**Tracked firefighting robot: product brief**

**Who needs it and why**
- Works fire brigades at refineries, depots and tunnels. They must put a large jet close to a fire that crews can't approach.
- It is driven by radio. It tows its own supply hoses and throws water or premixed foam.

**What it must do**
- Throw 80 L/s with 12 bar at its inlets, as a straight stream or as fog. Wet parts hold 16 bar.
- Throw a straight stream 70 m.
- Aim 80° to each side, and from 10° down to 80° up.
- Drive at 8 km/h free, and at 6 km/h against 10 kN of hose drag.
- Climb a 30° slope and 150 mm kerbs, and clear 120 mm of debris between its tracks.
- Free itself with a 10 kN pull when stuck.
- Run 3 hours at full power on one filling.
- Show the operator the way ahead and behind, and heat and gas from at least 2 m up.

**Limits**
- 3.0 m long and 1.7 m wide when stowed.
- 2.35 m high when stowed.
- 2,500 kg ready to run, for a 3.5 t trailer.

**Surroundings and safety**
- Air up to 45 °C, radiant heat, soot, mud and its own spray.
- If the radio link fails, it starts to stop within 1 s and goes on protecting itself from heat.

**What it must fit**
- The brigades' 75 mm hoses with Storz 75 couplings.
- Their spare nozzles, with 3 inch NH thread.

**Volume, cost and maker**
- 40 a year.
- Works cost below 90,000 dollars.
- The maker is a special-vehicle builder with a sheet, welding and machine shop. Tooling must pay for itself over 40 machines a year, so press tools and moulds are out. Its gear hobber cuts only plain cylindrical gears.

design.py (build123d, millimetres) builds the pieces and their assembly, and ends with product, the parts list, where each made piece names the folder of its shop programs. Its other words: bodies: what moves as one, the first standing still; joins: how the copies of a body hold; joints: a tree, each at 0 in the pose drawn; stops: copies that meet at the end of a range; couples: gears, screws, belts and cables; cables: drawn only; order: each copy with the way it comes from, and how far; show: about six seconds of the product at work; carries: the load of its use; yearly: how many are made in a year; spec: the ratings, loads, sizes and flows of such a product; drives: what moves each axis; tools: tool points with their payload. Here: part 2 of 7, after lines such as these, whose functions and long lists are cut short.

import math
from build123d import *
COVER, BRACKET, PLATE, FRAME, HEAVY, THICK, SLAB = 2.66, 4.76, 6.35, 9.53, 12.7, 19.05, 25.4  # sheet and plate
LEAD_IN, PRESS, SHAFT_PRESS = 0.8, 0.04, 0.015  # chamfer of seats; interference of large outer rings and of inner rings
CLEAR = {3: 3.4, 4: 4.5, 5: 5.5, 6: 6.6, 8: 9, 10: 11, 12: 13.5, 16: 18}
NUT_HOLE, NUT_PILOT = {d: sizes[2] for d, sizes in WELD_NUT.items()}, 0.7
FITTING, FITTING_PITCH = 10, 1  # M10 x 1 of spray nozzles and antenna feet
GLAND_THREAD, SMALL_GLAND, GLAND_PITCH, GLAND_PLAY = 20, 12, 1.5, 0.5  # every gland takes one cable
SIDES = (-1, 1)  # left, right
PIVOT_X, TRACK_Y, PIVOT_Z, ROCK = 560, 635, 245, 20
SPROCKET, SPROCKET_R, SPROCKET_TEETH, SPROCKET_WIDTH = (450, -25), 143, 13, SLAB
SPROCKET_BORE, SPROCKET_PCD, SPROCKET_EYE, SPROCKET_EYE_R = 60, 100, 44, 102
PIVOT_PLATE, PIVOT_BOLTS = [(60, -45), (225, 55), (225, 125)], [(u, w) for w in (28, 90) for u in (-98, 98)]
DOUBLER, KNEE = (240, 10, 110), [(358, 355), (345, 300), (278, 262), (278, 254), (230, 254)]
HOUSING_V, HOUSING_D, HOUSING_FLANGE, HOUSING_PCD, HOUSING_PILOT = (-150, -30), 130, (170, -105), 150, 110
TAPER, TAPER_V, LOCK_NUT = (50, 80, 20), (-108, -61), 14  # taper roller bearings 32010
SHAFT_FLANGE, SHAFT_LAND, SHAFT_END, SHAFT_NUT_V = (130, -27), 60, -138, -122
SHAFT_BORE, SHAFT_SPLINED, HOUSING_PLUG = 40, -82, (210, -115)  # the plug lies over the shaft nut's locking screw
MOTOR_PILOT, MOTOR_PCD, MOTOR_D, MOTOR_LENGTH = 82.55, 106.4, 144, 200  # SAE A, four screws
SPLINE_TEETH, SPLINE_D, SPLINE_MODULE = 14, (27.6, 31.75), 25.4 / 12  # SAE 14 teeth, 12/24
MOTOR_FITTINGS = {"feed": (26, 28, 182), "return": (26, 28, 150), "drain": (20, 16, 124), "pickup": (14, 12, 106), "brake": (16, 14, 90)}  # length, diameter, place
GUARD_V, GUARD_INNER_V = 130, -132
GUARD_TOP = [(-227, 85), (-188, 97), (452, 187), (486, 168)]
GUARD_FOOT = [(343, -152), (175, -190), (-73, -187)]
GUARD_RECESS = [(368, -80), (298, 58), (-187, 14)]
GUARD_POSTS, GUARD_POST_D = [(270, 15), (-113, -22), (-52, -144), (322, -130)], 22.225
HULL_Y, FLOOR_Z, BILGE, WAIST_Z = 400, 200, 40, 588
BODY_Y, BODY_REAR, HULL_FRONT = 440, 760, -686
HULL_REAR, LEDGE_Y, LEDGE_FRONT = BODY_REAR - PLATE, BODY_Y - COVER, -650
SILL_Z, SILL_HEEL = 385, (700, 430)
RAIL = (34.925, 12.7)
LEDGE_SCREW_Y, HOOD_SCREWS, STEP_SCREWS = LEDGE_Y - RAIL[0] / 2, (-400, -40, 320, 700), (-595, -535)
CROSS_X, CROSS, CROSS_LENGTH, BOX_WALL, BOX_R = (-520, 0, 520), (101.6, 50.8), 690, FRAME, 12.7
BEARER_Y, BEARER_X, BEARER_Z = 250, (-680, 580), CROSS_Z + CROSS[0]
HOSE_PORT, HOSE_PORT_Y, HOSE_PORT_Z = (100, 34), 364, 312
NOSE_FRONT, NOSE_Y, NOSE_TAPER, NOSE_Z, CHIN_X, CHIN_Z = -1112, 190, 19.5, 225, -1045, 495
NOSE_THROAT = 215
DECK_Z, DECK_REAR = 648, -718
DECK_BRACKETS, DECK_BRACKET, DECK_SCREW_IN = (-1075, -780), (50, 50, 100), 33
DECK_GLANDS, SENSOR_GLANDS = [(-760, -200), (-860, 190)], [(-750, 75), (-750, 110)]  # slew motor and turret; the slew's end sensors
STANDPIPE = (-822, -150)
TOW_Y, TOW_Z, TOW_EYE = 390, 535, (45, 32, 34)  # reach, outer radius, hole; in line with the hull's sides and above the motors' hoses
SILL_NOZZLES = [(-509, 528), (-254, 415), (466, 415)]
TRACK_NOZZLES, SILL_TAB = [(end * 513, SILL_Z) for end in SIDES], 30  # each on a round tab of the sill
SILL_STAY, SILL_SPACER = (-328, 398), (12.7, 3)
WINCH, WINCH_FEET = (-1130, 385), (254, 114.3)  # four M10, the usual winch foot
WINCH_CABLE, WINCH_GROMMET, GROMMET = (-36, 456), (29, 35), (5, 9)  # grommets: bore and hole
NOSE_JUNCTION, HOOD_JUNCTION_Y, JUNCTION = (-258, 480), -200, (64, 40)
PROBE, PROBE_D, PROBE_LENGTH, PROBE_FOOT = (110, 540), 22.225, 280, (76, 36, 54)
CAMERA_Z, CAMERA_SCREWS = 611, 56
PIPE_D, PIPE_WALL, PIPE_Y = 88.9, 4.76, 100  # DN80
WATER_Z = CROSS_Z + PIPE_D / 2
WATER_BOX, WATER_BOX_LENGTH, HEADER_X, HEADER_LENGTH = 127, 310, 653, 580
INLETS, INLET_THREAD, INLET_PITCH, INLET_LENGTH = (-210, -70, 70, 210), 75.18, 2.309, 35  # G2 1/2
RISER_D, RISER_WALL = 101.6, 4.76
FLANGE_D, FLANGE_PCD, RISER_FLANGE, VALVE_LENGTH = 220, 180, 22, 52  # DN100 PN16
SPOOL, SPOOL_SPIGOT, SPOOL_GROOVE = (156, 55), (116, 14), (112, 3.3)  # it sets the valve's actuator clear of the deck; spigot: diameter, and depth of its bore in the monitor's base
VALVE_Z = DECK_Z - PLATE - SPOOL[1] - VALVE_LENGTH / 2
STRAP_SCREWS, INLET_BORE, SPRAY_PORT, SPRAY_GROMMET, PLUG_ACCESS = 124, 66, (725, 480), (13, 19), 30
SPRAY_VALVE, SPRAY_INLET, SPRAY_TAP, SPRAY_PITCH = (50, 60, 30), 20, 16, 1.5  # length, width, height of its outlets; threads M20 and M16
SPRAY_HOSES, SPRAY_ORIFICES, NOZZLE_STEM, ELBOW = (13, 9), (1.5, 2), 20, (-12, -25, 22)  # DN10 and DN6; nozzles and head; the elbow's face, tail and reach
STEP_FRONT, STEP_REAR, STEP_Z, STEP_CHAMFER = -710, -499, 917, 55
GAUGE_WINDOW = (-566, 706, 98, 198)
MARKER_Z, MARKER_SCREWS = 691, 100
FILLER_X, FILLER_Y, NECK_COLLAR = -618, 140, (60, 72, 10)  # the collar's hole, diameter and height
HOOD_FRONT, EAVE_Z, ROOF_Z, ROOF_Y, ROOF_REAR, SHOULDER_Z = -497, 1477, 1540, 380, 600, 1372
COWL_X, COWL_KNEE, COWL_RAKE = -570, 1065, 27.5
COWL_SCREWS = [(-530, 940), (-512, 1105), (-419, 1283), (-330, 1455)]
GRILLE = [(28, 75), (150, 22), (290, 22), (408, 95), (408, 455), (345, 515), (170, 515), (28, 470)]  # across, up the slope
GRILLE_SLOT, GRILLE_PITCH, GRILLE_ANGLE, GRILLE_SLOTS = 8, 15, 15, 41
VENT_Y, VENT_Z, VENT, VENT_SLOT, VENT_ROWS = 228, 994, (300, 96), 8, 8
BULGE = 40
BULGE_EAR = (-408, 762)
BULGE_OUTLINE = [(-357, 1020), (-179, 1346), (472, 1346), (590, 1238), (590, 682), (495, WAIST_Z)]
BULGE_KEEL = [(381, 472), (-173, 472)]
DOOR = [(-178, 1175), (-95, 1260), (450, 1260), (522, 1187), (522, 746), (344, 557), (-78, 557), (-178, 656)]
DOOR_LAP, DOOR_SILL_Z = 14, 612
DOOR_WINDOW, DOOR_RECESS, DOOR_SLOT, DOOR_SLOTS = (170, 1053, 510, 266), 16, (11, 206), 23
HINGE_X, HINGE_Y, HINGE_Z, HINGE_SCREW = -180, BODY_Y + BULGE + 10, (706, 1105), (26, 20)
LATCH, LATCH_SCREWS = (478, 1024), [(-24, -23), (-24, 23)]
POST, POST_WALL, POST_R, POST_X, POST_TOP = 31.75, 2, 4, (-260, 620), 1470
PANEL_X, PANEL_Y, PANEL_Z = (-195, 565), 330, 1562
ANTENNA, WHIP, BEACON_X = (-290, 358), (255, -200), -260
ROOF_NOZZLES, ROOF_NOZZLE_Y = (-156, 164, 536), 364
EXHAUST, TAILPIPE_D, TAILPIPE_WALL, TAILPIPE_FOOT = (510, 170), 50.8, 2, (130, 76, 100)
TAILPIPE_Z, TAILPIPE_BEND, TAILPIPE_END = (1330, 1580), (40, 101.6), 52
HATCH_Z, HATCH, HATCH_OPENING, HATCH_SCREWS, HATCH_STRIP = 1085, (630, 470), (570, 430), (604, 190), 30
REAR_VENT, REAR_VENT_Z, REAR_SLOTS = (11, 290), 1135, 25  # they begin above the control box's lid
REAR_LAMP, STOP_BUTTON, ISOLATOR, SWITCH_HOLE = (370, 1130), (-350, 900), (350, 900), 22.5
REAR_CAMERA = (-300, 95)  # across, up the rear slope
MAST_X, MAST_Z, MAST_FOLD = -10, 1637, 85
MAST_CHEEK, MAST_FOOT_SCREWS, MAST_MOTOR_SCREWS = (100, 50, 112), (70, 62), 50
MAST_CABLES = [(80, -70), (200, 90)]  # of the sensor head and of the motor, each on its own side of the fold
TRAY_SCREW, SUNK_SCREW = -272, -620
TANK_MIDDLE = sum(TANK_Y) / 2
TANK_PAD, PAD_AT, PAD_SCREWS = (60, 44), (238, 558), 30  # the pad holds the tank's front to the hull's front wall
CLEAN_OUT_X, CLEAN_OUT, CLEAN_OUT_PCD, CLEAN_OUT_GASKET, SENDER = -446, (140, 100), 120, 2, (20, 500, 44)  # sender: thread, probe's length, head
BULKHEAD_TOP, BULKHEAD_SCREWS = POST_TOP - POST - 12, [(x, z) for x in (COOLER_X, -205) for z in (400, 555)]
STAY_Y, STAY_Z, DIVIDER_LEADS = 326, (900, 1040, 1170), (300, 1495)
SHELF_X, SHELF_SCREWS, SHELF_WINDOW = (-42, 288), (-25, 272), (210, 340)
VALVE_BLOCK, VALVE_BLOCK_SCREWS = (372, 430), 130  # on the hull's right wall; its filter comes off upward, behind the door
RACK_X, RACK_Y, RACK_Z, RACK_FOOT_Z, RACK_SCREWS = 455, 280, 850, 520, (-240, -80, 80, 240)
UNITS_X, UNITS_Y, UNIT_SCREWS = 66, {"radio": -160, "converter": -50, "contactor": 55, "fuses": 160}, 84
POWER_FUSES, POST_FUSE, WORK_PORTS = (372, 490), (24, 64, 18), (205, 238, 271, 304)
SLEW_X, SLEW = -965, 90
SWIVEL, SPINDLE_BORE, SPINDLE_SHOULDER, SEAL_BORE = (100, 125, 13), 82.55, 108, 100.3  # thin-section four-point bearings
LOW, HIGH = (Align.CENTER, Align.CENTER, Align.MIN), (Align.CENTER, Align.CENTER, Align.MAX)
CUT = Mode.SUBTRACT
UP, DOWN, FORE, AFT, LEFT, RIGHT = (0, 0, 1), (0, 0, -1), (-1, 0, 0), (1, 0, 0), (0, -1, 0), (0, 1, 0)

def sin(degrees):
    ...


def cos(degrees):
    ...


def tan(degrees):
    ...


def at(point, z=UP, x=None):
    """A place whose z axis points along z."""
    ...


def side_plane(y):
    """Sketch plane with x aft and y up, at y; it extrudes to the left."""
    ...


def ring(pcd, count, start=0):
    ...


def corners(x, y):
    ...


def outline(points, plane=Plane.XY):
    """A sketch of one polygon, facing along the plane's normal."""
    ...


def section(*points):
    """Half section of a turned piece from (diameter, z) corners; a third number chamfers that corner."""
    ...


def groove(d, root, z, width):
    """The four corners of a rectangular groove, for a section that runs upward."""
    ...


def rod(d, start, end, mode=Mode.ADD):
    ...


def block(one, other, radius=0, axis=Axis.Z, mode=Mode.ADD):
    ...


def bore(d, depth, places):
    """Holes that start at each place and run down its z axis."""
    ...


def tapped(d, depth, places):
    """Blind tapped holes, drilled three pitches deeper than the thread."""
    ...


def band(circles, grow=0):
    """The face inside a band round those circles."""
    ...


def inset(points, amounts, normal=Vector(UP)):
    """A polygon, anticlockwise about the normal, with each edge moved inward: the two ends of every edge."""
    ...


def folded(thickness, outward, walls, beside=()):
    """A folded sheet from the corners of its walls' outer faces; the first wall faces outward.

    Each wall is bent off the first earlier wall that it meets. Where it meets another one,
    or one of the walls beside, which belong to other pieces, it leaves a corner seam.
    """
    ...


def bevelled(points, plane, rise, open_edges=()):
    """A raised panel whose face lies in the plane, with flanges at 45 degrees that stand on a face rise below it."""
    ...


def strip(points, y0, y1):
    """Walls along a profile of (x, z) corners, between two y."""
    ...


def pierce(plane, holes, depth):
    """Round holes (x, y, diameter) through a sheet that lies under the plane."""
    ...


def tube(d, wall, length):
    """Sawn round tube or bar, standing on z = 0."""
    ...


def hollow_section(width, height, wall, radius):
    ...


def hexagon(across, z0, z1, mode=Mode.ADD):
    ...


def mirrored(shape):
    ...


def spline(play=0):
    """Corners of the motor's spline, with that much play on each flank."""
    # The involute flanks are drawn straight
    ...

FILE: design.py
def make_drive_shaft():
    (flange, flange_v), (seat, _, width), face = SHAFT_FLANGE, TAPER, -SPROCKET_WIDTH / 2
    pilot, tail = SPROCKET_BORE - 0.06, seat - 3
    with BuildPart() as part:
        revolve(section((tail, SHAFT_END, LEAD_IN), (tail, SHAFT_NUT_V - 1.5), (seat, SHAFT_NUT_V), *groove(seat, tail + 0.5, TAPER_V[0], 4), (seat, TAPER_V[1] + width), (SHAFT_LAND, TAPER_V[1] + width, LEAD_IN),
                        (SHAFT_LAND, flange_v), (flange, flange_v, 1), (flange, face, 1), (pilot, face), (pilot, 8, 1),
                        (SHAFT_BORE, 8, LEAD_IN), (SHAFT_BORE, SHAFT_SPLINED), (SPLINE_D[0], SHAFT_SPLINED), (SPLINE_D[0], SHAFT_END, LEAD_IN)), Axis.Z)
        extrude(outline(spline(), Plane.XY.offset(SHAFT_END)), amount=SHAFT_SPLINED - SHAFT_END, mode=CUT)
        bore(12, face - flange_v, [Pos(x, y, face) for x, y in ring(SPROCKET_PCD, 6)])
    return part.part


def make_taper_cone():
    with BuildPart() as part:
        revolve(section((TAPER[0], 0, 0.8), (62, 0), (69, TAPER[2]), (TAPER[0], TAPER[2], 0.8)), Axis.Z)
    return part.part


def make_taper_cup():
    with BuildPart() as part:
        revolve(section((62.2, 0), (TAPER[1], 0, 0.8), (TAPER[1], TAPER[2], 0.8), (69.2, TAPER[2])), Axis.Z)
    return part.part


def make_shaft_nut():
    with BuildPart() as part:
        revolve(section((TAPER[0], 0), (61, 0), (70, 2.5), (70, LOCK_NUT), (TAPER[0], LOCK_NUT)), Axis.Z)
        with PolarLocations(35, 4):
            Box(5, 6, 30, mode=CUT)
    return part.part


def make_track_motor():
    """z runs inboard from its mounting face; the fittings look toward -x."""
    d, end = MOTOR_D, MOTOR_LENGTH
    with BuildPart() as part:
        revolve(section((36, -7), (MOTOR_PILOT - 0.05, -7, 1), (MOTOR_PILOT - 0.05, 0), (HOUSING_D, 0), (HOUSING_D, 16), (d, 30), *groove(d, d - 6, 50, 4), *groove(d, d - 6, 76, 4),
                        (d, end, 6), (0, end), (0, 20), (36, 20)), Axis.Z)
        bore(20, end - 16, [Pos(x, y, end) for x, y in ring(MOTOR_PCD, 4, 45)])
        bore(CLEAR[12], 16, [Pos(x, y, 16) for x, y in ring(MOTOR_PCD, 4, 45)])
        for length, across, z in MOTOR_FITTINGS.values():
            rod(across, (0, 0, z), (-d / 2 - length, 0, z))
    return part.part


def make_track_motor_shaft():
    root = SPLINE_D[0] - 0.3
    with BuildPart() as part:
        revolve(section((0, -66), (root, -66, 1), (root, -10), (35.9, -10), (35.9, 20), (0, 20)), Axis.Z)
        extrude(outline(spline(0.05), Plane.XY.offset(-64)), amount=54)
    return part.part


def make_guard():
    """In the pod's frame with y outward."""
    face = [(u, GUARD_V, w) for u, w in (*GUARD_TOP, *GUARD_RECESS)]
    heel, roof, toe = strip(GUARD_TOP, GUARD_V, GUARD_INNER_V)
    with BuildPart() as part:
        add(folded(COVER, UP, [roof, heel, toe, face]))
    return part.part


def make_guard_b():
    return mirrored(make_guard())


def make_guard_panel():
    """Lies behind the guard's face and carries the screws."""
    with BuildPart() as part:
        with BuildSketch() as panel:
            add(outline([*GUARD_FOOT, (-200, 37), (320, 84), (396, -18)]))
            fillet(panel.vertices(), 5)
            with Locations(*GUARD_POSTS):
                Circle(CLEAR[10] / 2, mode=CUT)
        extrude(amount=COVER / 2, both=True)
    return part.part


# ================================================================ hull, in the robot's frame
NOSE_REAR = HULL_FRONT - PLATE * (1 + sin(NOSE_TAPER))
HULL_SECTION = [(HULL_Y - BILGE, FLOOR_Z), (HULL_Y, FLOOR_Z + BILGE), (HULL_Y, WAIST_Z - PLATE)]


def nose_y(x):
    """Half the nose's width."""
    return NOSE_Y + (x - NOSE_FRONT) * tan(NOSE_TAPER)


def nose_inside(x):
    return nose_y(x) - PLATE / cos(NOSE_TAPER)


def both_sides(points):
    """A symmetric outline from its right half."""
    return [*points, *[(-a, b) for a, b in points[::-1]]]


def on_nose(x, side, inward, z):
    """A place so far inside the nose's side face; its x runs inward, its z up."""
    normal = Vector(sin(NOSE_TAPER), -side * cos(NOSE_TAPER), 0)
    return Plane(Vector(x, side * nose_y(x), z) + normal * inward, normal, UP).location


def deck_screws():
    return [on_nose(x, side, PLATE + DECK_SCREW_IN, DECK_Z) for x in DECK_BRACKETS for side in SIDES]


def hose_port():
    with BuildSketch() as sketch:
        with Locations(*[(side * HOSE_PORT_Y, HOSE_PORT_Z) for side in SIDES]):
            SlotOverall(*HOSE_PORT, rotation=90)
    return sketch.sketch


def make_hull_tub():
    def wall(a, b, front=HULL_FRONT):
        return [(front, *a), (HULL_REAR, *a), (HULL_REAR, *b), (front, *b)]

    floor, bilge, waist = HULL_SECTION
    walls = [wall((-floor[0], FLOOR_Z), floor)]
    for side in SIDES:
        a, b, c = ((side * y, z) for y, z in (floor, bilge, waist))
        walls += [wall(a, b), wall(b, c), wall(c, (side * LEDGE_Y, c[1]), LEDGE_FRONT)]
    with BuildPart() as part:
        add(folded(PLATE, DOWN, walls))
        pierce(Plane.XY.offset(WAIST_Z), [(x, side * LEDGE_SCREW_Y, d) for row, d in ((HOOD_SCREWS, CLEAR[8]), (STEP_SCREWS, 6)) for x in row for side in SIDES], PLATE)
        holes = [(end * PIVOT_X + u, PIVOT_Z + w, CLEAR[16]) for end in SIDES for u, w in PIVOT_BOLTS]
        holes += [(*SILL_STAY, 6), (*SPRAY_PORT, SPRAY_GROMMET[1])] + [(x, z, 8) for x, z in BULKHEAD_SCREWS]
        pierce(side_plane(-HULL_Y), holes, 2 * HULL_Y)
        pierce(side_plane(-HULL_Y), [(POWER_FUSES[0] + end * UNIT_SCREWS / 2, POWER_FUSES[1], 4) for end in SIDES], PLATE)
        pierce(side_plane(HULL_Y - PLATE), [(VALVE_BLOCK[0] + end * VALVE_BLOCK_SCREWS / 2, VALVE_BLOCK[1], 8) for end in SIDES], PLATE)
        pierce(Plane.XY.offset(FLOOR_Z + PLATE), [(x, 0, PLUG_ACCESS) for x in (-260, 260, HEADER_X)] + tank_drains(), PLATE)  # drains
    return part.part


def end_wall_half():
    """The tub's section, set in by half a wall for the corner weld."""
    (y0, z0), (y1, z1), _ = HULL_SECTION
    return [(y0 - 1, z0 + 3), (y1 - 3, z1 + 1)]


def make_front_wall():
    with BuildPart() as part:
        with BuildSketch(Plane.YZ.offset(HULL_FRONT)):
            add(outline(both_sides([*end_wall_half(), (HULL_Y - 3, WAIST_Z), (NOSE_THROAT, WAIST_Z), (NOSE_THROAT, NOSE_Z + 15)])))
            add(hose_port(), mode=CUT)
            with Locations(*both_sides([PAD_AT])):
                with GridLocations(0, PAD_SCREWS, 1, 2):
                    SlotOverall(CLEAR[10] + 4, CLEAR[10], rotation=90, mode=CUT)
            with Locations(NOSE_JUNCTION):
                with GridLocations(0, UNIT_SCREWS, 1, 2):
                    Circle(4 / 2, mode=CUT)
        extrude(amount=-PLATE)
    return part.part


def make_rear_wall():
    with BuildPart() as part:
        with BuildSketch(Plane.YZ.offset(HULL_REAR)):
            add(outline(both_sides([*end_wall_half(), (HULL_Y - 3, SILL_HEEL[1]), (LEDGE_Y, SILL_HEEL[1]), (LEDGE_Y, WAIST_Z)])))
            add(hose_port(), mode=CUT)
            with Locations(*[(y, WATER_Z) for y in INLETS]):
                Circle(PIPE_D / 2 + 1, mode=CUT)
            with Locations(*[(y, RACK_FOOT_Z + 25) for y in RACK_SCREWS]):
                SlotOverall(CLEAR[8] + 3, CLEAR[8], rotation=90, mode=CUT)
        extrude(amount=PLATE)
    return part.part


def make_cross_member():
    """Lies along z; y is up."""
    with BuildPart() as part:
        extrude(hollow_section(*CROSS, BOX_WALL, BOX_R), amount=CROSS_LENGTH / 2, both=True)
        bore(8, BOX_WALL, [at((0, CROSS[1] / 2, side * PIPE_Y + end * STRAP_SCREWS / 2), RIGHT) for side in SIDES for end in SIDES])
    return part.part


def make_pivot_knee():
    """Leads a pivot's moment from the doubler into a cross member; x is the robot's y, y its z."""
    floor, wall, lean = FLOOR_Z + PLATE, HULL_Y - PLATE, PLATE * tan(22.5)
    low, high = (PIVOT_Z + w for w in DOUBLER[1:])
    bilge = [(HULL_Y - BILGE - lean, floor), (wall, FLOOR_Z + BILGE + lean)]
    with BuildPart() as part:
        with BuildSketch() as knee:
            add(outline([(KNEE[-1][0], floor), *bilge, (wall, low), (wall - THICK, low), (wall - THICK, high), *KNEE]))
            chamfer([v for v in knee.vertices() if any(math.dist((v.X, v.Y), corner) < 0.01 for corner in bilge)], 6)
            fillet([v for v in knee.vertices() if math.dist((v.X, v.Y), KNEE[1]) < 0.01], 40)
        extrude(amount=HEAVY / 2, both=True)
    return part.part


def make_bearer():
    """Lies along z, which is the robot's x; y is up."""
    with BuildPart() as part:
        extrude(Plane.XY.offset(BEARER_X[0]) * hollow_section(*CROSS[::-1], BOX_WALL, BOX_R), amount=BEARER_X[1] - BEARER_X[0])
        bore(10, BOX_WALL, [at((0, CROSS[0] / 2, x), RIGHT) for x in (TRAY_SCREW, *MOUNT_SCREWS_X, *SHELF_SCREWS, *RACK_FEET_X)])
        bore(6, BOX_WALL, [at((0, CROSS[0] / 2, SUNK_SCREW), RIGHT)])
    return part.part


def make_nose_side():
    """Flat; x runs aft from the nose's front."""
    chin, rear = ((x - NOSE_FRONT) / cos(NOSE_TAPER) for x in (CHIN_X, NOSE_REAR))
    with BuildPart() as part:
        extrude(outline([(0, WAIST_Z), (0, CHIN_Z), (chin, CHIN_Z), (chin, NOSE_Z), (rear, NOSE_Z), (rear, WAIST_Z)]), amount=PLATE / 2, both=True)
    return part.part


def make_nose_front():
    profile = [(HULL_FRONT - PLATE, NOSE_Z), (CHIN_X, NOSE_Z), (CHIN_X, CHIN_Z), (NOSE_FRONT, CHIN_Z), (NOSE_FRONT, WAIST_Z)]
    walls = [[(x0, -nose_inside(x0), z0), (x1, -nose_inside(x1), z1), (x1, nose_inside(x1), z1), (x0, nose_inside(x0), z0)] for (x0, z0), (x1, z1) in zip(profile, profile[1:])]
    with BuildPart() as part:
        add(folded(PLATE, DOWN, walls))
        holes = [(y, WINCH[1] + z, CLEAR[10]) for y, z in corners(*WINCH_FEET)] + [(*WINCH_CABLE, WINCH_GROMMET[1])]
        pierce(Plane.YZ.offset(CHIN_X + PLATE), holes, PLATE)
        holes = [(PROBE[0] + side * PROBE_FOOT[2] / 2, PROBE[1], 6) for side in SIDES] + [(*PROBE, GROMMET[1])]
        pierce(Plane.YZ.offset(NOSE_FRONT + PLATE), holes, PLATE)
        pierce(Plane.XY.offset(NOSE_Z + PLATE), [(SLEW_X, 0, PLUG_ACCESS)], PLATE)  # drain
    return part.part


def make_deck_bracket():
    """Its top lies at z = 0, its back at x = 0."""
    length, reach, drop = DECK_BRACKET
    with BuildPart() as part:
        add(folded(PLATE, UP, strip([(reach, 0), (0, 0), (0, -drop)], -length / 2, length / 2)))
        bore(NUT_HOLE[10], PLATE, [Pos(DECK_SCREW_IN, 0, 0)])
    return part.part


def make_deck():
    front, rear, hem = (NOSE_FRONT, NOSE_Y), (DECK_REAR, nose_y(DECK_REAR)), WAIST_Z + 0.5
    plan = [(rear[0], -rear[1]), (front[0], -front[1]), front, rear]
    skirts = [[(*a, DECK_Z), (*b, DECK_Z), (*b, hem), (*a, hem)] for a, b in zip(plan, plan[1:])]
    with BuildPart() as part:
        add(folded(PLATE, UP, [[(*p, DECK_Z) for p in plan], *skirts]))
        holes = [(SLEW_X, 0, SPOOL_SPIGOT[0] + 1), (*STANDPIPE, FITTING)] + [(SLEW_X + x, y, CLEAR[16]) for x, y in ring(FLANGE_PCD, 8, 22.5)]
        pierce(Plane.XY.offset(DECK_Z), holes + [(x, y, GLAND_THREAD) for x, y in DECK_GLANDS] + [(x, y, SMALL_GLAND) for x, y in SENSOR_GLANDS], PLATE)
        bore(CLEAR[10], PLATE, deck_screws())
        pierce(Plane.YZ.offset(NOSE_FRONT + PLATE), [(side * CAMERA_SCREWS / 2, CAMERA_Z, 4) for side in SIDES] + [(0, CAMERA_Z, 11)], PLATE)
    return part.part


def make_sill():
    """The left one."""
    corner, heel = STEP_FRONT + STEP_CHAMFER, SILL_HEEL
    side = [(corner, -BODY_Y, WAIST_Z), (corner, -BODY_Y, SILL_Z), (heel[0], -BODY_Y, SILL_Z), (BODY_REAR, -BODY_Y, heel[1]), (BODY_REAR, -BODY_Y, WAIST_Z)]
    plan = [(corner, -BODY_Y), (STEP_FRONT, STEP_CHAMFER - BODY_Y), (STEP_FRONT, -nose_y(STEP_FRONT + COVER))]
    with BuildPart() as part:
        add(folded(COVER, LEFT, [side, *[[(*a, SILL_Z), (*b, SILL_Z), (*b, WAIST_Z), (*a, WAIST_Z)] for a, b in zip(plan, plan[1:])]]))
        for x, z in TRACK_NOZZLES:
            rod(SILL_TAB, (x, -BODY_Y, z), (x, COVER - BODY_Y, z))
        pierce(side_plane(-BODY_Y), [(x, z, NUT_HOLE[FITTING]) for x, z in SILL_NOZZLES + TRACK_NOZZLES] + [(*SILL_STAY, CLEAR[6])], COVER)
    return part.part


def make_sill_right():
    return mirrored(make_sill())


def make_sill_spacer():
    with BuildPart() as part:
        tube(*SILL_SPACER, LEDGE_Y - HULL_Y)
    return part.part


def make_sill_bulge():
    """The left one."""
    with BuildPart() as part:
        add(bevelled([(BULGE_EAR[0] + 2, WAIST_Z - 2), (BULGE_OUTLINE[-1][0] - 2, WAIST_Z - 2), *BULGE_KEEL], side_plane(-BODY_Y - BULGE), BULGE, open_edges=[0]))
    return part.part


def make_sill_bulge_right():
    return mirrored(make_sill_bulge())


def make_tow_eye():
    reach, radius, hole = TOW_EYE
    with BuildPart() as part:
        with BuildSketch():
            add(band([(-radius, 0, radius + 16), (reach, 0, radius)]))
            split(bisect_by=Plane.YZ)
            with Locations((reach, 0)):
                Circle(hole / 2, mode=CUT)
        extrude(amount=HEAVY / 2, both=True)
    return part.part


def make_probe_rod():
    with BuildPart() as part:
        tube(PROBE_D, BRACKET, PROBE_LENGTH)
        tapped(16, 18, [Pos(0, 0, PROBE_LENGTH)])
    return part.part


def flange_plate(length, width, screws, hole, screw, thickness):
    with BuildPart() as part:
        with BuildSketch():
            RectangleRounded(length, width, 0.3 * width)
            Circle(hole / 2, mode=CUT)
            with GridLocations(screws, 0, 2, 1):
                Circle(CLEAR[screw] / 2, mode=CUT)
        extrude(amount=thickness)
    return part.part


def make_probe_foot():
    return flange_plate(*PROBE_FOOT, 12, 6, FRAME)


# ================================================================ waterway
def water_section(length):
    """Square tube along z, with a drain; x is aft, y is up."""
    extrude(hollow_section(WATER_BOX, WATER_BOX, BOX_WALL, BOX_R), amount=length / 2, both=True)
    bore(FITTING, BOX_WALL, [at((0, -WATER_BOX / 2, 0), LEFT)])


def make_header():
    half = WATER_BOX / 2
    with BuildPart() as part:
        water_section(HEADER_LENGTH)
        bore(PIPE_D - 2 * PIPE_WALL, BOX_WALL, [at((-half, 0, side * PIPE_Y), FORE) for side in SIDES])
        bore(INLET_BORE, BOX_WALL, [at((half, 0, y), AFT) for y in INLETS])
        bore(SPRAY_INLET, BOX_WALL, [at((0, half, 0), RIGHT)])
    return part.part


def make_water_box():
    half = WATER_BOX / 2
    with BuildPart() as part:
        water_section(WATER_BOX_LENGTH)
        bore(PIPE_D - 2 * PIPE_WALL, BOX_WALL, [at((half, 0, side * PIPE_Y), AFT) for side in SIDES])
        bore(RISER_D - 2 * RISER_WALL, BOX_WALL, [at((0, half, 0), RIGHT)])
    return part.part


def make_box_end():
    with BuildPart() as part:
        with BuildSketch():
            RectangleRounded(WATER_BOX - BOX_WALL, WATER_BOX - BOX_WALL, BOX_R - BOX_WALL / 2)
        extrude(amount=BOX_WALL)
    return part.part


def make_water_pipe():
    with BuildPart() as part:
        tube(PIPE_D, PIPE_WALL, HEADER_X - SLEW_X - WATER_BOX)
    return part.part


def make_riser():
    with BuildPart() as part:
        tube(RISER_D, RISER_WALL, VALVE_Z - VALVE_LENGTH / 2 - RISER_FLANGE - WATER_Z - WATER_BOX / 2)
    return part.part

def make_riser_flange():
    inner = RISER_D - 2 * RISER_WALL
    with BuildPart() as part:
        revolve(section((inner, 0), (FLANGE_D, 0, 1), (FLANGE_D, RISER_FLANGE, 1), (SEAL_BORE, RISER_FLANGE), (inner, RISER_FLANGE - 12)), Axis.Z)
        bore(16, RISER_FLANGE, [Pos(x, y, RISER_FLANGE) for x, y in ring(FLANGE_PCD, 8, 22.5)])
    return part.part


def make_inlet_socket():
    with BuildPart() as part:
        revolve(section((INLET_BORE, 0), (PIPE_D - 1, 0), (PIPE_D - 1, INLET_LENGTH, 1), (INLET_THREAD, INLET_LENGTH, 0.5), (INLET_THREAD, INLET_LENGTH - 20),
                        (INLET_THREAD + 0.8, INLET_LENGTH - 20), (INLET_THREAD + 0.8, INLET_LENGTH - 25), (INLET_BORE, INLET_LENGTH - 25)), Axis.Z)
    return part.part


def make_coupling():
    """Storz 75 with a flap check valve, on G2 1/2."""
    with BuildPart() as part:
        revolve(section((64, -18), (INLET_THREAD, -18, 1), (INLET_THREAD, 0), (86, 0), (86, 14), (96, 16), (96, 62), (122, 66), (126, 70), (126, 92, 2), (104, 92), (104, 84), (64, 84)), Axis.Z)
        for side in SIDES:
            block((-14, side * 42, 80), (14, side * 56, 104), 3)
    return part.part


def make_pipe_strap():
    with BuildPart() as part:
        with BuildSketch(Plane.XZ):
            with Locations((0, PIPE_D / 2)):
                Circle(PIPE_D / 2 + 4)
            Rectangle(PIPE_D + 8, PIPE_D / 2, align=LOW[1:])
            Rectangle(STRAP_SCREWS + 24, 4, align=LOW[1:])
            with Locations((0, PIPE_D / 2)):
                Circle(PIPE_D / 2, mode=CUT)
                Rectangle(PIPE_D, PIPE_D, align=HIGH[1:], mode=CUT)
        extrude(amount=15, both=True)
        bore(CLEAR[8], 4, [Pos(side * STRAP_SCREWS / 2, 0, 4) for side in SIDES])
    return part.part


def make_main_valve():
    """Wafer valve; its stem runs along x, through a top flange ISO 5211 F07, to the actuator."""
    with BuildPart() as part:
        Cylinder(78, VALVE_LENGTH)
        rod(34, (60, 0, 0), (125, 0, 0))
        rod(90, (123, 0, 0), (135, 0, 0))
        block((135, -55, -50), (245, 55, 50), 10, Axis.X)
        Hole(50)
        rod(14.2, (-62, 0, 0), (62, 0, 0), CUT)
    return part.part


def make_valve_spool():
    """The valve's seat seals on its foot, its shoulder clamps the deck, and its spigot seals in the monitor's base."""
    (d, high), (spigot, depth), (root, width) = SPOOL, SPOOL_SPIGOT, SPOOL_GROOVE
    spigot, top = spigot - 0.1, high + PLATE + depth - 2
    with BuildPart() as part:
        revolve(section((SEAL_BORE, 0, 0.5), (d, 0, 1), (d, high, 1), (spigot, high), *groove(spigot, root, high + PLATE + depth / 2, width), (spigot, top, 0.5), (SEAL_BORE, top, 0.5)), Axis.Z)
    return part.part


def make_valve_disc():
    """Drawn open."""
    with BuildPart() as part:
        rod(99, (0, -3, 0), (0, 3, 0))
        rod(14, (-61.9, 0, 0), (61.9, 0, 0))
    return part.part


def spray_outlets():
    return [at((0, side * SPRAY_VALVE[1] / 2, SPRAY_VALVE[2]), (0, side, 0)) for side in SIDES]


def make_spray_valve():
    """Stands on the header; its coil is on top, its strainer's cap aft."""
    length, width, outlet = SPRAY_VALVE
    with BuildPart() as part:
        revolve(section((0, -9), (SPRAY_INLET, -9), (SPRAY_INLET, outlet + 20), (44, outlet + 20), (44, outlet + 80, 4), (0, outlet + 80)), Axis.Z)
        hexagon(27, 0, 10)
        block((-length / 2, -width / 2, 10), (length / 2, width / 2, outlet + 20), 4, Axis.Y)
        rod(30, (0, 0, outlet), (length / 2 + 30, 0, outlet))
        bore(SPRAY_TAP, 12, spray_outlets())
        rod(12, (0, 0, -9), (0, 0, outlet - 10), CUT)
    return part.part


def make_spray_nozzle():
    with BuildPart() as part:
        revolve(section((4, -NOZZLE_STEM), (FITTING, -NOZZLE_STEM), (FITTING, 0), (13, 0), (13, 22), (18, 22), (18, 28), (8, 36), (0, 36), (0, 32), (4, 32)), Axis.Z)
        hexagon(17, 0, 9)
        bore(4, 9, [Pos(0, 0, 9)])
        bore(SPRAY_ORIFICES[0], 4, [Pos(0, 0, 36)])
    return part.part


def make_nozzle_elbow():
    """In its nozzle's frame; its tail points along x."""
    face, tail, reach = ELBOW
    with BuildPart() as part:
        hexagon(14, tail - 5, face)
        rod(6, (0, 0, tail), (reach, 0, tail))
        bore(FITTING, NOZZLE_STEM + face + 1, [Pos(0, 0, face)])
        bore(5, face - tail + 2.5, [Pos(0, 0, face)])
        rod(4, (0, 0, tail), (reach, 0, tail), CUT)
    return part.part


def hose_nipple(d, length, across, tail):
    with BuildPart() as part:
        revolve(section((0, -length), (d, -length), (d, 0), (tail, 0), (tail, 26), (0, 26)), Axis.Z)
        hexagon(across, 0, 8)
        Hole(tail / 2 - 1.5)
    return part.part


def make_spray_head():
    with BuildPart() as part:
        revolve(section((0, -NOZZLE_STEM), (FITTING, -NOZZLE_STEM), (FITTING, 0), (34, 0), (34, 62, 4), (14, 70), (14, 112), (20, 116), (20, 146), (10, 162), (0, 162)), Axis.Z)
        hexagon(36, 0, 14)
        rod(5, (0, 0, -NOZZLE_STEM), (0, 0, 156), CUT)
        bore(SPRAY_ORIFICES[1], 6, [Pos(0, 0, 162)])
    return part.part


def make_port_grommet():
    length, width = HOSE_PORT
    with BuildPart() as part:
        for grow, z0, z1 in ((10, -2, 0), (0, 0, PLATE), (10, PLATE, PLATE + 2)):
            with BuildSketch(Plane.XY.offset(z0)):
                SlotOverall(length + grow, width + grow, rotation=90)
                SlotOverall(length - 6, width - 6, rotation=90, mode=CUT)
            extrude(amount=z1 - z0)
    return part.part


def make_winch():
    """About the drum's axis, which is y; its feet stand on the chin."""
    foot = CHIN_X - WINCH[0]
    with BuildPart() as part:
        for side in SIDES:
            block((-72, side * 108, -74), (foot, side * 146, 74), 24, Axis.Y)
            block((foot - 24, side * 108, -74), (foot, side * 146, 74))
            rod(14, (side * 42, -110, 63), (side * 42, 110, 63))
        revolve(Rot(90, 0, 0) * section((0, 146), (156, 146), (156, 196), (140, 214, 4), (60, 218), (0, 218)), Axis.Y)
        revolve(Rot(-90, 0, 0) * section((0, 146), (122, 146), (122, 232, 10), (0, 232)), Axis.Y)
        rod(22, (0, -180, 70), (0, -180, 96))
        block((-26, -64, 66), (62, 64, 104), 8, Axis.Y)
        block((-94, -135, -52), (-70, 135, 26), 14, Axis.X)
        block((-95, -95, -26), (-69, 95, 0), 12, Axis.X, CUT)
        rod(40.2, (0, -122, 0), (0, 122, 0), CUT)
        tapped(10, 18, [at((foot, y, z), AFT) for y, z in corners(*WINCH_FEET)])
    return part.part


def make_winch_drum():
    """With its rope wound on."""
    turns = [p for k in range(-12, 13) for p in ((98, 8 * k - 4), (104, 8 * k))]
    with BuildPart() as part:
        revolve(Rot(90, 0, 0) * section((0, -121.8), (40, -121.8), (40, -106), (124, -106), (124, -100), *turns, (98, 100), (124, 100), (124, 106), (40, 106), (40, 121.8), (0, 121.8)), Axis.Y)
    return part.part


def make_hook():
    """Hangs by its eye, which lies at the origin."""
    with BuildPart() as part:
        with Locations(Rot(0, 90, 0)):
            Torus(16, 6)
        block((-8, -7, -14), (8, 7, -46), 3)
        with Locations(Pos(0, 0, -68) * Rot(0, 90, 0) * Rot(0, 0, 165)):
            add(Solid.revolve(Face(Wire.make_circle(8, Plane.XZ.shift_origin((26, 0, 0)))), 285, Axis.Z))
    return part.part


def make_probe_tip():
    with BuildPart() as part:
        revolve(section((0, -15), (16, -15), (16, 0), (32, 0, 3), (32, 70, 3), (0, 70)), Axis.Z)
    return part.part


def surface_unit(length, width, high, screws, lens=None):
    """A small lamp or camera that two M4 screws hold by its foot."""
    with BuildPart() as part:
        block((-length / 2, -width / 2, 0), (length / 2, width / 2, 4), 0.4 * min(width, 24))
        block((6 - screws / 2, 2 - width / 2, 0), (screws / 2 - 6, width / 2 - 2, high), 0.3 * min(width, 24))
        if lens:
            rod(lens, (0, 0, high), (0, 0, high + 8))
            rod(lens - 6, (0, 0, high + 5), (0, 0, high + 8), CUT)
        bore(CLEAR[4], 4, [Pos(side * screws / 2, 0, 4) for side in SIDES])
    return part.part


def make_camera():
    return surface_unit(CAMERA_SCREWS + 14, 42, 20, CAMERA_SCREWS, 30)


def make_lamp():
    return surface_unit(MARKER_SCREWS + 16, 26, 12, MARKER_SCREWS)


# ================================================================ covers, in the robot's frame
def step_walls(side):
    """One end of the tank step: side, corner, top chamfer and the facet between them."""
    x0, x1, y0, y1, z0, z1 = STEP_FRONT, STEP_FRONT + STEP_CHAMFER, side * (BODY_Y - STEP_CHAMFER), side * BODY_Y, STEP_Z - STEP_CHAMFER, STEP_Z
    return [[(x1, y1, WAIST_Z), (STEP_REAR, y1, WAIST_Z), (STEP_REAR, y1, z0), (x1, y1, z0)],
            [(x0, y0, WAIST_Z), (x1, y1, WAIST_Z), (x1, y1, z0), (x0, y0, z0)],
            [(x1, y1, z0), (STEP_REAR, y1, z0), (STEP_REAR, y0, z1), (x1, y0, z1)],
            [(x0, y0, z0), (x1, y1, z0), (x1, y0, z1)]]


def step_middle():
    profile = [(STEP_FRONT, WAIST_Z), (STEP_FRONT, STEP_Z - STEP_CHAMFER), (STEP_FRONT + STEP_CHAMFER, STEP_Z), (STEP_REAR, STEP_Z)]
    return strip(profile, STEP_CHAMFER - BODY_Y, BODY_Y - STEP_CHAMFER)


def marker_place(side):
    return at((STEP_FRONT + STEP_CHAMFER / 2, side * (BODY_Y - STEP_CHAMFER / 2), MARKER_Z), (-cos(45), side * sin(45), 0), UP)


def make_step_cover():
    with BuildPart() as part:
        add(folded(COVER, FORE, step_middle(), step_walls(-1) + step_walls(1)))
        pierce(Plane.XY.offset(STEP_Z), [(FILLER_X, side * FILLER_Y, NECK_COLLAR[0]) for side in SIDES], COVER)
        pierce(Plane.XY.offset(STEP_Z), [(CLEAN_OUT_X, side * TANK_MIDDLE, CLEAN_OUT[0] + 30) for side in SIDES], COVER)  # behind the cowl, so that the tanks' covers lift off
    return part.part


def make_step_end():
    """The left one."""
    x, z, width, height = GAUGE_WINDOW
    with BuildPart() as part:
        add(folded(COVER, LEFT, step_walls(-1), step_middle()))
        with BuildSketch(side_plane(-BODY_Y)):
            with Locations((x, z)):
                RectangleRounded(width, height, 8)
        extrude(amount=-COVER, mode=CUT)
        pierce(Plane(marker_place(-1)), [(end * MARKER_SCREWS / 2, 0, NUT_HOLE[4]) for end in SIDES] + [(0, 0, 8)], COVER)
    return part.part


def make_step_end_right():
    return mirrored(make_step_end())


def rail(x0, x1, screws, hole):
    """Flat bar that lies on the hull's ledge."""
    with BuildPart() as part:
        block((x0, -RAIL[0] / 2, 0), (x1, RAIL[0] / 2, RAIL[1]))
        bore(hole, RAIL[1], [Pos(x, 0, RAIL[1]) for x in screws])
    return part.part


def make_step_rail():
    """Its screws are reached through the gauge's window."""
    return rail(LEDGE_FRONT + 12, STEP_REAR - 4, STEP_SCREWS, CLEAR[6])


def make_hood_rail():
    """Its screws come up through the ledge, behind the sill."""
    return rail(HOOD_FRONT + 7, HULL_REAR - 4, HOOD_SCREWS, 8)


def cowl_x(z):
    """Where the cowl's slope lies at that height."""
    return COWL_X + (z - COWL_KNEE) * tan(COWL_RAKE)


EAVE_REAR = ROOF_REAR + (BODY_REAR - ROOF_REAR) * (ROOF_Z - EAVE_Z) / (ROOF_Z - SHOULDER_Z)
REAR_SLOPE = Plane((BODY_REAR, 0, SHOULDER_Z), RIGHT, (ROOF_Z - SHOULDER_Z, 0, BODY_REAR - ROOF_REAR))
COWL_SLOPE = Plane((COWL_X, 0, COWL_KNEE), LEFT, (-cos(COWL_RAKE), 0, sin(COWL_RAKE)))


def side_walls():
    """The hood's sides; a tongue of each reaches forward under the cowl."""
    tongue = [(cowl_x(EAVE_Z) + 8, EAVE_Z), (COWL_X + 8, COWL_KNEE), (COWL_X + 8, STEP_Z + 4), (HOOD_FRONT, STEP_Z + 4)]
    profile = [(HOOD_FRONT, WAIST_Z), (BODY_REAR, WAIST_Z), (BODY_REAR, SHOULDER_Z), (EAVE_REAR, EAVE_Z), *tongue]
    return [[(x, side * BODY_Y, z) for x, z in profile] for side in SIDES]


def roof_walls():
    front, eave = cowl_x(ROOF_Z) + 5, cowl_x(EAVE_Z) + 8
    top = [(front, -ROOF_Y, ROOF_Z), (ROOF_REAR, -ROOF_Y, ROOF_Z), (ROOF_REAR, ROOF_Y, ROOF_Z), (front, ROOF_Y, ROOF_Z)]
    return [top] + [[(front, s * ROOF_Y, ROOF_Z), (ROOF_REAR, s * ROOF_Y, ROOF_Z), (EAVE_REAR, s * BODY_Y, EAVE_Z), (eave, s * BODY_Y, EAVE_Z)] for s in SIDES]


def rear_walls():
    half = [(BODY_REAR, BODY_Y, SHOULDER_Z), (EAVE_REAR, BODY_Y, EAVE_Z), (ROOF_REAR, ROOF_Y, ROOF_Z)]
    return strip([(BODY_REAR, WAIST_Z), (BODY_REAR, SHOULDER_Z)], -BODY_Y, BODY_Y) + [[*half, *[(x, -y, z) for x, y, z in half[::-1]]]]


def doorway(lap):
    """The door's outline, set in all round and cut off at the sill."""
    door = [Vector(p) for p in DOOR[::-1]]
    with BuildSketch() as sketch:
        add(outline([(a.X, a.Y) for a, _ in inset(door, [lap] * len(door))]))
        split(bisect_by=Plane((0, DOOR_SILL_Z, 0), z_dir=RIGHT))
        fillet(sketch.vertices(), 10)
    return sketch.sketch


def make_hood_side():
    """The left one; the right one is the same plate."""
    with BuildPart() as part:
        add(folded(COVER, LEFT, side_walls()[:1], roof_walls() + rear_walls()))
        extrude(side_plane(-BODY_Y) * doorway(0), amount=-COVER, mode=CUT)
        pierce(side_plane(-BODY_Y), [(x, z, NUT_HOLE[6]) for x, z in COWL_SCREWS], COVER)
    return part.part


def make_hood_bulge():
    """The left one."""
    (ear_x, ear_z), front, face = BULGE_EAR, BULGE_OUTLINE[0][0], side_plane(-BODY_Y - BULGE)
    points = [(ear_x, WAIST_Z), (ear_x, ear_z), (front + 8, ear_z), (front + 8, ear_z + 6), (front, ear_z + 6), *BULGE_OUTLINE]
    with BuildPart() as part:
        add(bevelled(points, face, BULGE, open_edges=[1, 2, 3, len(points) - 1]))
        extrude(face * doorway(DOOR_LAP), amount=-COVER, mode=CUT)
        pierce(face, [(HINGE_X - HINGE_SCREW[0], z + end * HINGE_SCREW[1], NUT_HOLE[5]) for z in HINGE_Z for end in SIDES], COVER)
    return part.part


def make_hood_bulge_right():
    return mirrored(make_hood_bulge())


def make_bulge_gusset():
    """Closes the top of the bulge's ear; y runs outward from the hood's side."""
    ear, front = BULGE_EAR[0], BULGE_OUTLINE[0][0]
    with BuildPart() as part:
        extrude(outline([(ear - BULGE, 0), (front + 4, 0), (front + 4, BULGE), (ear, BULGE)]), amount=COVER / 2, both=True)
    return part.part


def roof_fittings():
    return [(x, side * y) for x, y in (*[(x, ROOF_NOZZLE_Y) for x in ROOF_NOZZLES], ANTENNA) for side in SIDES] + [(BEACON_X, 0)]


def make_roof():
    with BuildPart() as part:
        add(folded(COVER, UP, roof_walls(), rear_walls() + side_walls()))
        pierce(Plane.XY.offset(ROOF_Z), [(x, y, NUT_HOLE[FITTING]) for x, y in roof_fittings()], COVER)
        with BuildSketch(Plane.XY.offset(ROOF_Z)):
            with Locations((sum(PANEL_X) / 2, 0)):
                RectangleRounded(PANEL_X[1] - PANEL_X[0], 2 * PANEL_Y - 40, 30)
        extrude(amount=-COVER, mode=CUT)
    return part.part


def mast_screws():
    return [(MAST_X + x, y) for x, y in corners(MAST_FOOT_SCREWS[0], 2 * MAST_FOOT_SCREWS[1])]


def make_roof_panel():
    top = Plane.XY.offset(PANEL_Z)
    with BuildPart() as part:
        add(bevelled([(PANEL_X[0], -PANEL_Y), (PANEL_X[1], -PANEL_Y), (PANEL_X[1], PANEL_Y), (PANEL_X[0], PANEL_Y)], top, PANEL_Z - ROOF_Z))
        holes = [(*EXHAUST, TAILPIPE_D + 8), (*WHIP, NUT_HOLE[FITTING])] + [(x, y, GLAND_THREAD + GLAND_PLAY) for x, y in MAST_CABLES] + [(x, y, CLEAR[8]) for x, y in mast_screws()]
        pierce(top, holes + [(EXHAUST[0], EXHAUST[1] + side * TAILPIPE_FOOT[2] / 2, NUT_HOLE[6]) for side in SIDES], COVER)
    return part.part


def make_mast_pad():
    """Stiffens the roof panel under the mast."""
    with BuildPart() as part:
        with BuildSketch():
            RectangleRounded(MAST_CHEEK[0] + 20, 2 * PANEL_Y - 60, 10)
            with Locations(*[(x - MAST_X, y) for x, y in mast_screws()]):
                Circle(8 / 2, mode=CUT)
            with Locations(*[(end * UNIT_SCREWS / 2, HOOD_JUNCTION_Y) for end in SIDES]):
                Circle(4 / 2, mode=CUT)
        extrude(amount=FRAME)
    return part.part


def rear_camera_place():
    return REAR_SLOPE.location * Pos(*REAR_CAMERA)


def hatch_screws():
    return [(side * HATCH_SCREWS[0] / 2, HATCH_Z + row * HATCH_SCREWS[1]) for side in SIDES for row in (-1, 0, 1)]


def make_rear_panel():
    # Hatch, lamps and switches
    face = Plane.YZ.offset(BODY_REAR)
    with BuildPart() as part:
        add(folded(COVER, AFT, rear_walls(), roof_walls() + side_walls()))
        with BuildSketch(face):
            with Locations((0, HATCH_Z)):
                RectangleRounded(*HATCH_OPENING, 10)
        extrude(amount=-COVER, mode=CUT)
        lamps = [(side * REAR_LAMP[0], REAR_LAMP[1] + end * MARKER_SCREWS / 2, NUT_HOLE[4] if end else 8) for side in SIDES for end in (-1, 0, 1)]
        pierce(face, lamps + [(*STOP_BUTTON, SWITCH_HOLE), (*ISOLATOR, SWITCH_HOLE)] + [(y, z, CLEAR[6]) for y, z in hatch_screws()], COVER)
        pierce(Plane(rear_camera_place()), [(side * CAMERA_SCREWS / 2, 0, NUT_HOLE[4]) for side in SIDES] + [(0, 0, 10)], COVER)
    return part.part


def make_rear_hatch():
    """Lets air in, and opens the way to the control box's lid, fuses and boards."""
    with BuildPart() as part:
        with BuildSketch(Plane.YZ.offset(BODY_REAR)):
            with Locations((0, HATCH_Z)):
                RectangleRounded(*HATCH, 12)
            with Locations((0, REAR_VENT_Z)):
                with GridLocations(2 * REAR_VENT[0], 0, REAR_SLOTS, 1):
                    Rectangle(*REAR_VENT, mode=CUT)
            with Locations(*hatch_screws()):
                Circle(CLEAR[6] / 2, mode=CUT)
        extrude(amount=COVER)
    return part.part


def make_hatch_strip():
    """Welded behind the rear panel; it takes the hatch's screws."""
    with BuildPart() as part:
        with BuildSketch():
            RectangleRounded(HATCH_STRIP, HATCH_OPENING[1], 4)
            with GridLocations(0, HATCH_SCREWS[1], 1, 3):
                Circle(6 / 2, mode=CUT)
        extrude(amount=PLATE)
    return part.part


def frame_tube(length):
    with BuildPart() as part:
        extrude(hollow_section(POST, POST, POST_WALL, POST_R), amount=length)
        bore(4, POST_WALL, [at((POST / 2, 0, length / 2), AFT)])  # vent for welding
    return part.part


def make_hood_post():
    return frame_tube(POST_TOP - WAIST_Z - RAIL[1])


def make_hood_beam():
    return frame_tube(2 * (LEDGE_Y - POST))


def make_hood_divider():
    """Carries the bulkhead on from the front beam to the roof."""
    with BuildPart() as part:
        with BuildSketch(Plane.YZ.offset(POST_X[0] - POST / 2)):
            add(outline(both_sides([(LEDGE_Y - 1, POST_TOP - POST / 2), (LEDGE_Y - 1, EAVE_Z - 2), (ROOF_Y - 2, ROOF_Z - COVER - 1)])))
            with Locations(*both_sides([DIVIDER_LEADS])):
                Circle(GROMMET[1] / 2, mode=CUT)
        extrude(amount=-COVER)
    return part.part


def make_cowl():
    y, foot, top = BODY_Y + COVER, STEP_Z + 1, ROOF_Z + 1
    knee, eave, back = (COWL_X, COWL_KNEE), (cowl_x(EAVE_Z), EAVE_Z), HOOD_FRONT - COWL_X
    half = [(knee[0], y, knee[1]), (eave[0], y, eave[1]), (cowl_x(top), ROOF_Y, top)]
    walls = [[*half, *[(a, -b, c) for a, b, c in half[::-1]]], *strip([(COWL_X, foot), knee], -y, y)]
    for side in SIDES:
        walls.append([(x, side * y, z) for x, z in (knee, eave, (eave[0] + back, eave[1]), (HOOD_FRONT, COWL_KNEE))])
        walls.append([(x, side * y, z) for x, z in (knee, (HOOD_FRONT, COWL_KNEE), (HOOD_FRONT, STEP_Z - STEP_CHAMFER + 4), (COWL_X, foot))])
    with BuildPart() as part:
        add(folded(COVER, COWL_SLOPE.z_dir, walls))
        with BuildSketch(COWL_SLOPE) as grille:
            with Locations(Pos(GRILLE[2][0], GRILLE[3][1] + 180) * Rot(0, 0, GRILLE_ANGLE)):
                with GridLocations(0, GRILLE_PITCH, 1, GRILLE_SLOTS):
                    Rectangle(800, GRILLE_SLOT)
            add(outline(GRILLE), mode=Mode.INTERSECT)
            mirror(about=Plane.YZ)
        extrude(amount=-COVER, mode=CUT)
        with BuildSketch(Plane.YZ.offset(COWL_X)):
            with Locations((VENT_Y, VENT_Z)):
                with GridLocations(0, VENT[1] / VENT_ROWS, 1, VENT_ROWS):
                    Rectangle(VENT[0], VENT_SLOT)
            add(outline([(VENT_Y + a, VENT_Z + b) for a, b in both_sides([(VENT[0] / 2 - 36, -VENT[1] / 2), (VENT[0] / 2, -24), (VENT[0] / 2, 24), (VENT[0] / 2 - 36, VENT[1] / 2)])]), mode=Mode.INTERSECT)
            mirror(about=Plane.YZ)
        extrude(amount=COVER, mode=CUT)
        pierce(side_plane(-y), [(x, z, CLEAR[6]) for x, z in COWL_SCREWS], 2 * y)
    return part.part


def make_door():
    """The left one; the right one is the same plate."""
    face, (x, z, width, height) = side_plane(-BODY_Y - BULGE - COVER), DOOR_WINDOW
    with BuildPart() as part:
        with BuildSketch(face) as door:
            add(outline(DOOR))
            fillet(door.vertices(), 12)
            with Locations((x, z)):
                RectangleRounded(width, height, 20, mode=CUT)
            with Locations((LATCH[0] - 5, LATCH[1])):
                RectangleRounded(56, 22, 3, mode=CUT)
        extrude(amount=-COVER)
        holes = [(HINGE_X + HINGE_SCREW[0], z + end * HINGE_SCREW[1], NUT_HOLE[5]) for z in HINGE_Z for end in SIDES]
        pierce(face, holes + [(LATCH[0] + x, LATCH[1] + z, NUT_HOLE[5]) for x, z in LATCH_SCREWS], COVER)
    return part.part


def make_door_grille():
    """A shallow tray behind the door's window; its rim stands on z = 0."""
    width, height = (size - 2 * DOOR_RECESS + 12 for size in DOOR_WINDOW[2:])
    floor = Plane.XY.offset(DOOR_RECESS)
    with BuildPart() as part:
        add(bevelled([(-width / 2, -height / 2), (width / 2, -height / 2), (width / 2, height / 2), (-width / 2, height / 2)], floor, DOOR_RECESS))
        with BuildSketch(floor):
            with GridLocations(DOOR_SLOT[0] + 9, 0, DOOR_SLOTS, 1):
                SlotOverall(*DOOR_SLOT[::-1], rotation=90)
        extrude(amount=-COVER, mode=CUT)
    return part.part


def hinge_leaf(way, thick, knuckles):
    """About the pin, which is z; the leaf lies behind it, toward +y."""
    with BuildPart() as part:
        block((way * 6.5, 0, -32), (way * 34, thick, 32), 3, Axis.Y)
        for z0, z1 in knuckles:
            rod(12, (0, 0, z0), (0, 0, z1))
            block((0, 0, z0), (way * 10, 5, z1))
        places = [at((way * HINGE_SCREW[0], 0, end * HINGE_SCREW[1]), LEFT) for end in SIDES]
        bore(10.4, thick - 4, places)
        bore(CLEAR[5], thick, places)
        rod(6 if way < 0 else 6.1, (0, 0, -32), (0, 0, 32), Mode.ADD if way < 0 else CUT)
    return part.part


def make_hinge_fixed():
    return hinge_leaf(-1, HINGE_Y - BODY_Y - BULGE, [(-32, -14), (14, 32)])


def make_hinge_moving():
    return hinge_leaf(1, HINGE_Y - BODY_Y - BULGE - COVER, [(-13.9, 13.9)])


def make_latch():
    """On the door's face, z outward."""
    with BuildPart() as part:
        block((-37, -33, 0), (37, 33, 8), 5)
        rod(19, (0, 0, -5), (0, 0, 0))
        Hole(6.05)
        places = [Pos(x, y, 8) for x, y in LATCH_SCREWS]
        bore(10.4, 4, places)
        bore(CLEAR[5], 8, places)
    return part.part


def make_latch_cam():
    behind = -2 * COVER - 0.1
    with BuildPart() as part:
        revolve(section((0, behind), (12, behind), (12, 8.1), (18, 8.1), (18, 13, 1.5), (0, 13)), Axis.Z)
        block((-9, -9, behind - 4), (41, 9, behind), 5)
        block((-1, -5, 9), (1, 5, 13), mode=CUT)
    return part.part


def whip(length, d, foot):
    with BuildPart() as part:
        revolve(section((0, -12), (FITTING, -12), (FITTING, 0), (foot, 0), (foot, 12, 2), (0.6 * foot, 14), (0.6 * foot, 36), (d + 4, 42), (d + 4, 112), (d, 120), (d, length, d / 4), (0, length)), Axis.Z)
    return part.part


def make_antenna():
    return whip(578, 14, 36)


def make_whip():
    return whip(240, 8, 24)


def make_beacon():
    with BuildPart() as part:
        revolve(section((0, -12), (FITTING, -12), (FITTING, 0), (50, 0), (50, 16), (74, 18), (74, 40), (60, 50), (0, 52)), Axis.Z)
    return part.part


def panel_switch(head):
    with BuildPart() as part:
        revolve(section((0, -40), (20, -40), (20, -16), (22, -16), (22, 0), (40, 0), (40, 6), (22, 8), *head), Axis.Z)
    return part.part


def make_stop_button():
    return panel_switch([(22, 20), (44, 20), (44, 28), (30, 34), (0, 35)])


def make_isolator():
    with BuildPart() as part:
        add(panel_switch([(22, 22), (0, 22)]))
        block((-32, -6, 18), (32, 6, 36), 5)
    return part.part


def make_console():
    """The operator's console, with screen, grips and two antennas."""
    with BuildPart() as part:
        block((-146, -45, 0), (146, 55, 202), 14, Axis.Y)
        block((-122, -46, 40), (122, -41, 172), 6, Axis.Y, CUT)
        for side in SIDES:
            block((side * 130, -28, 0), (side * 220, 38, 168), 26, Axis.Y)
            block((side * 160, -30, 30), (side * 192, 40, 132), 12, Axis.Y, CUT)
            rod(14, (side * 108, 20, 195), (side * 108, 20, 250))
            rod(8, (side * 108, 20, 250), (side * 108, 20, 550))
            rod(14, (side * 108, 20, 372), (side * 108, 20, 390))
        rod(22, (-100, 55, 160), (-100, 67, 160))  # stop button
        rod(40, (-100, 67, 160), (-100, 79, 160))
    return part.part


def make_tailpipe():
    (low, high), (angle, radius) = TAILPIPE_Z, TAILPIPE_BEND
    with BuildPart() as part:
        with BuildLine(Plane.XZ):
            riser = Line((0, 0), (0, high - low))
            bend = JernArc(riser @ 1, riser % 1, radius, -angle)
            Line(bend @ 1, bend @ 1 + (bend % 1) * TAILPIPE_END)
        with BuildSketch():
            Circle(TAILPIPE_D / 2)
            Circle(TAILPIPE_D / 2 - TAILPIPE_WALL, mode=CUT)
        sweep()
    return part.part


def make_tailpipe_flange():
    return flange_plate(*TAILPIPE_FOOT, TAILPIPE_D + 0.4, 6, COVER)
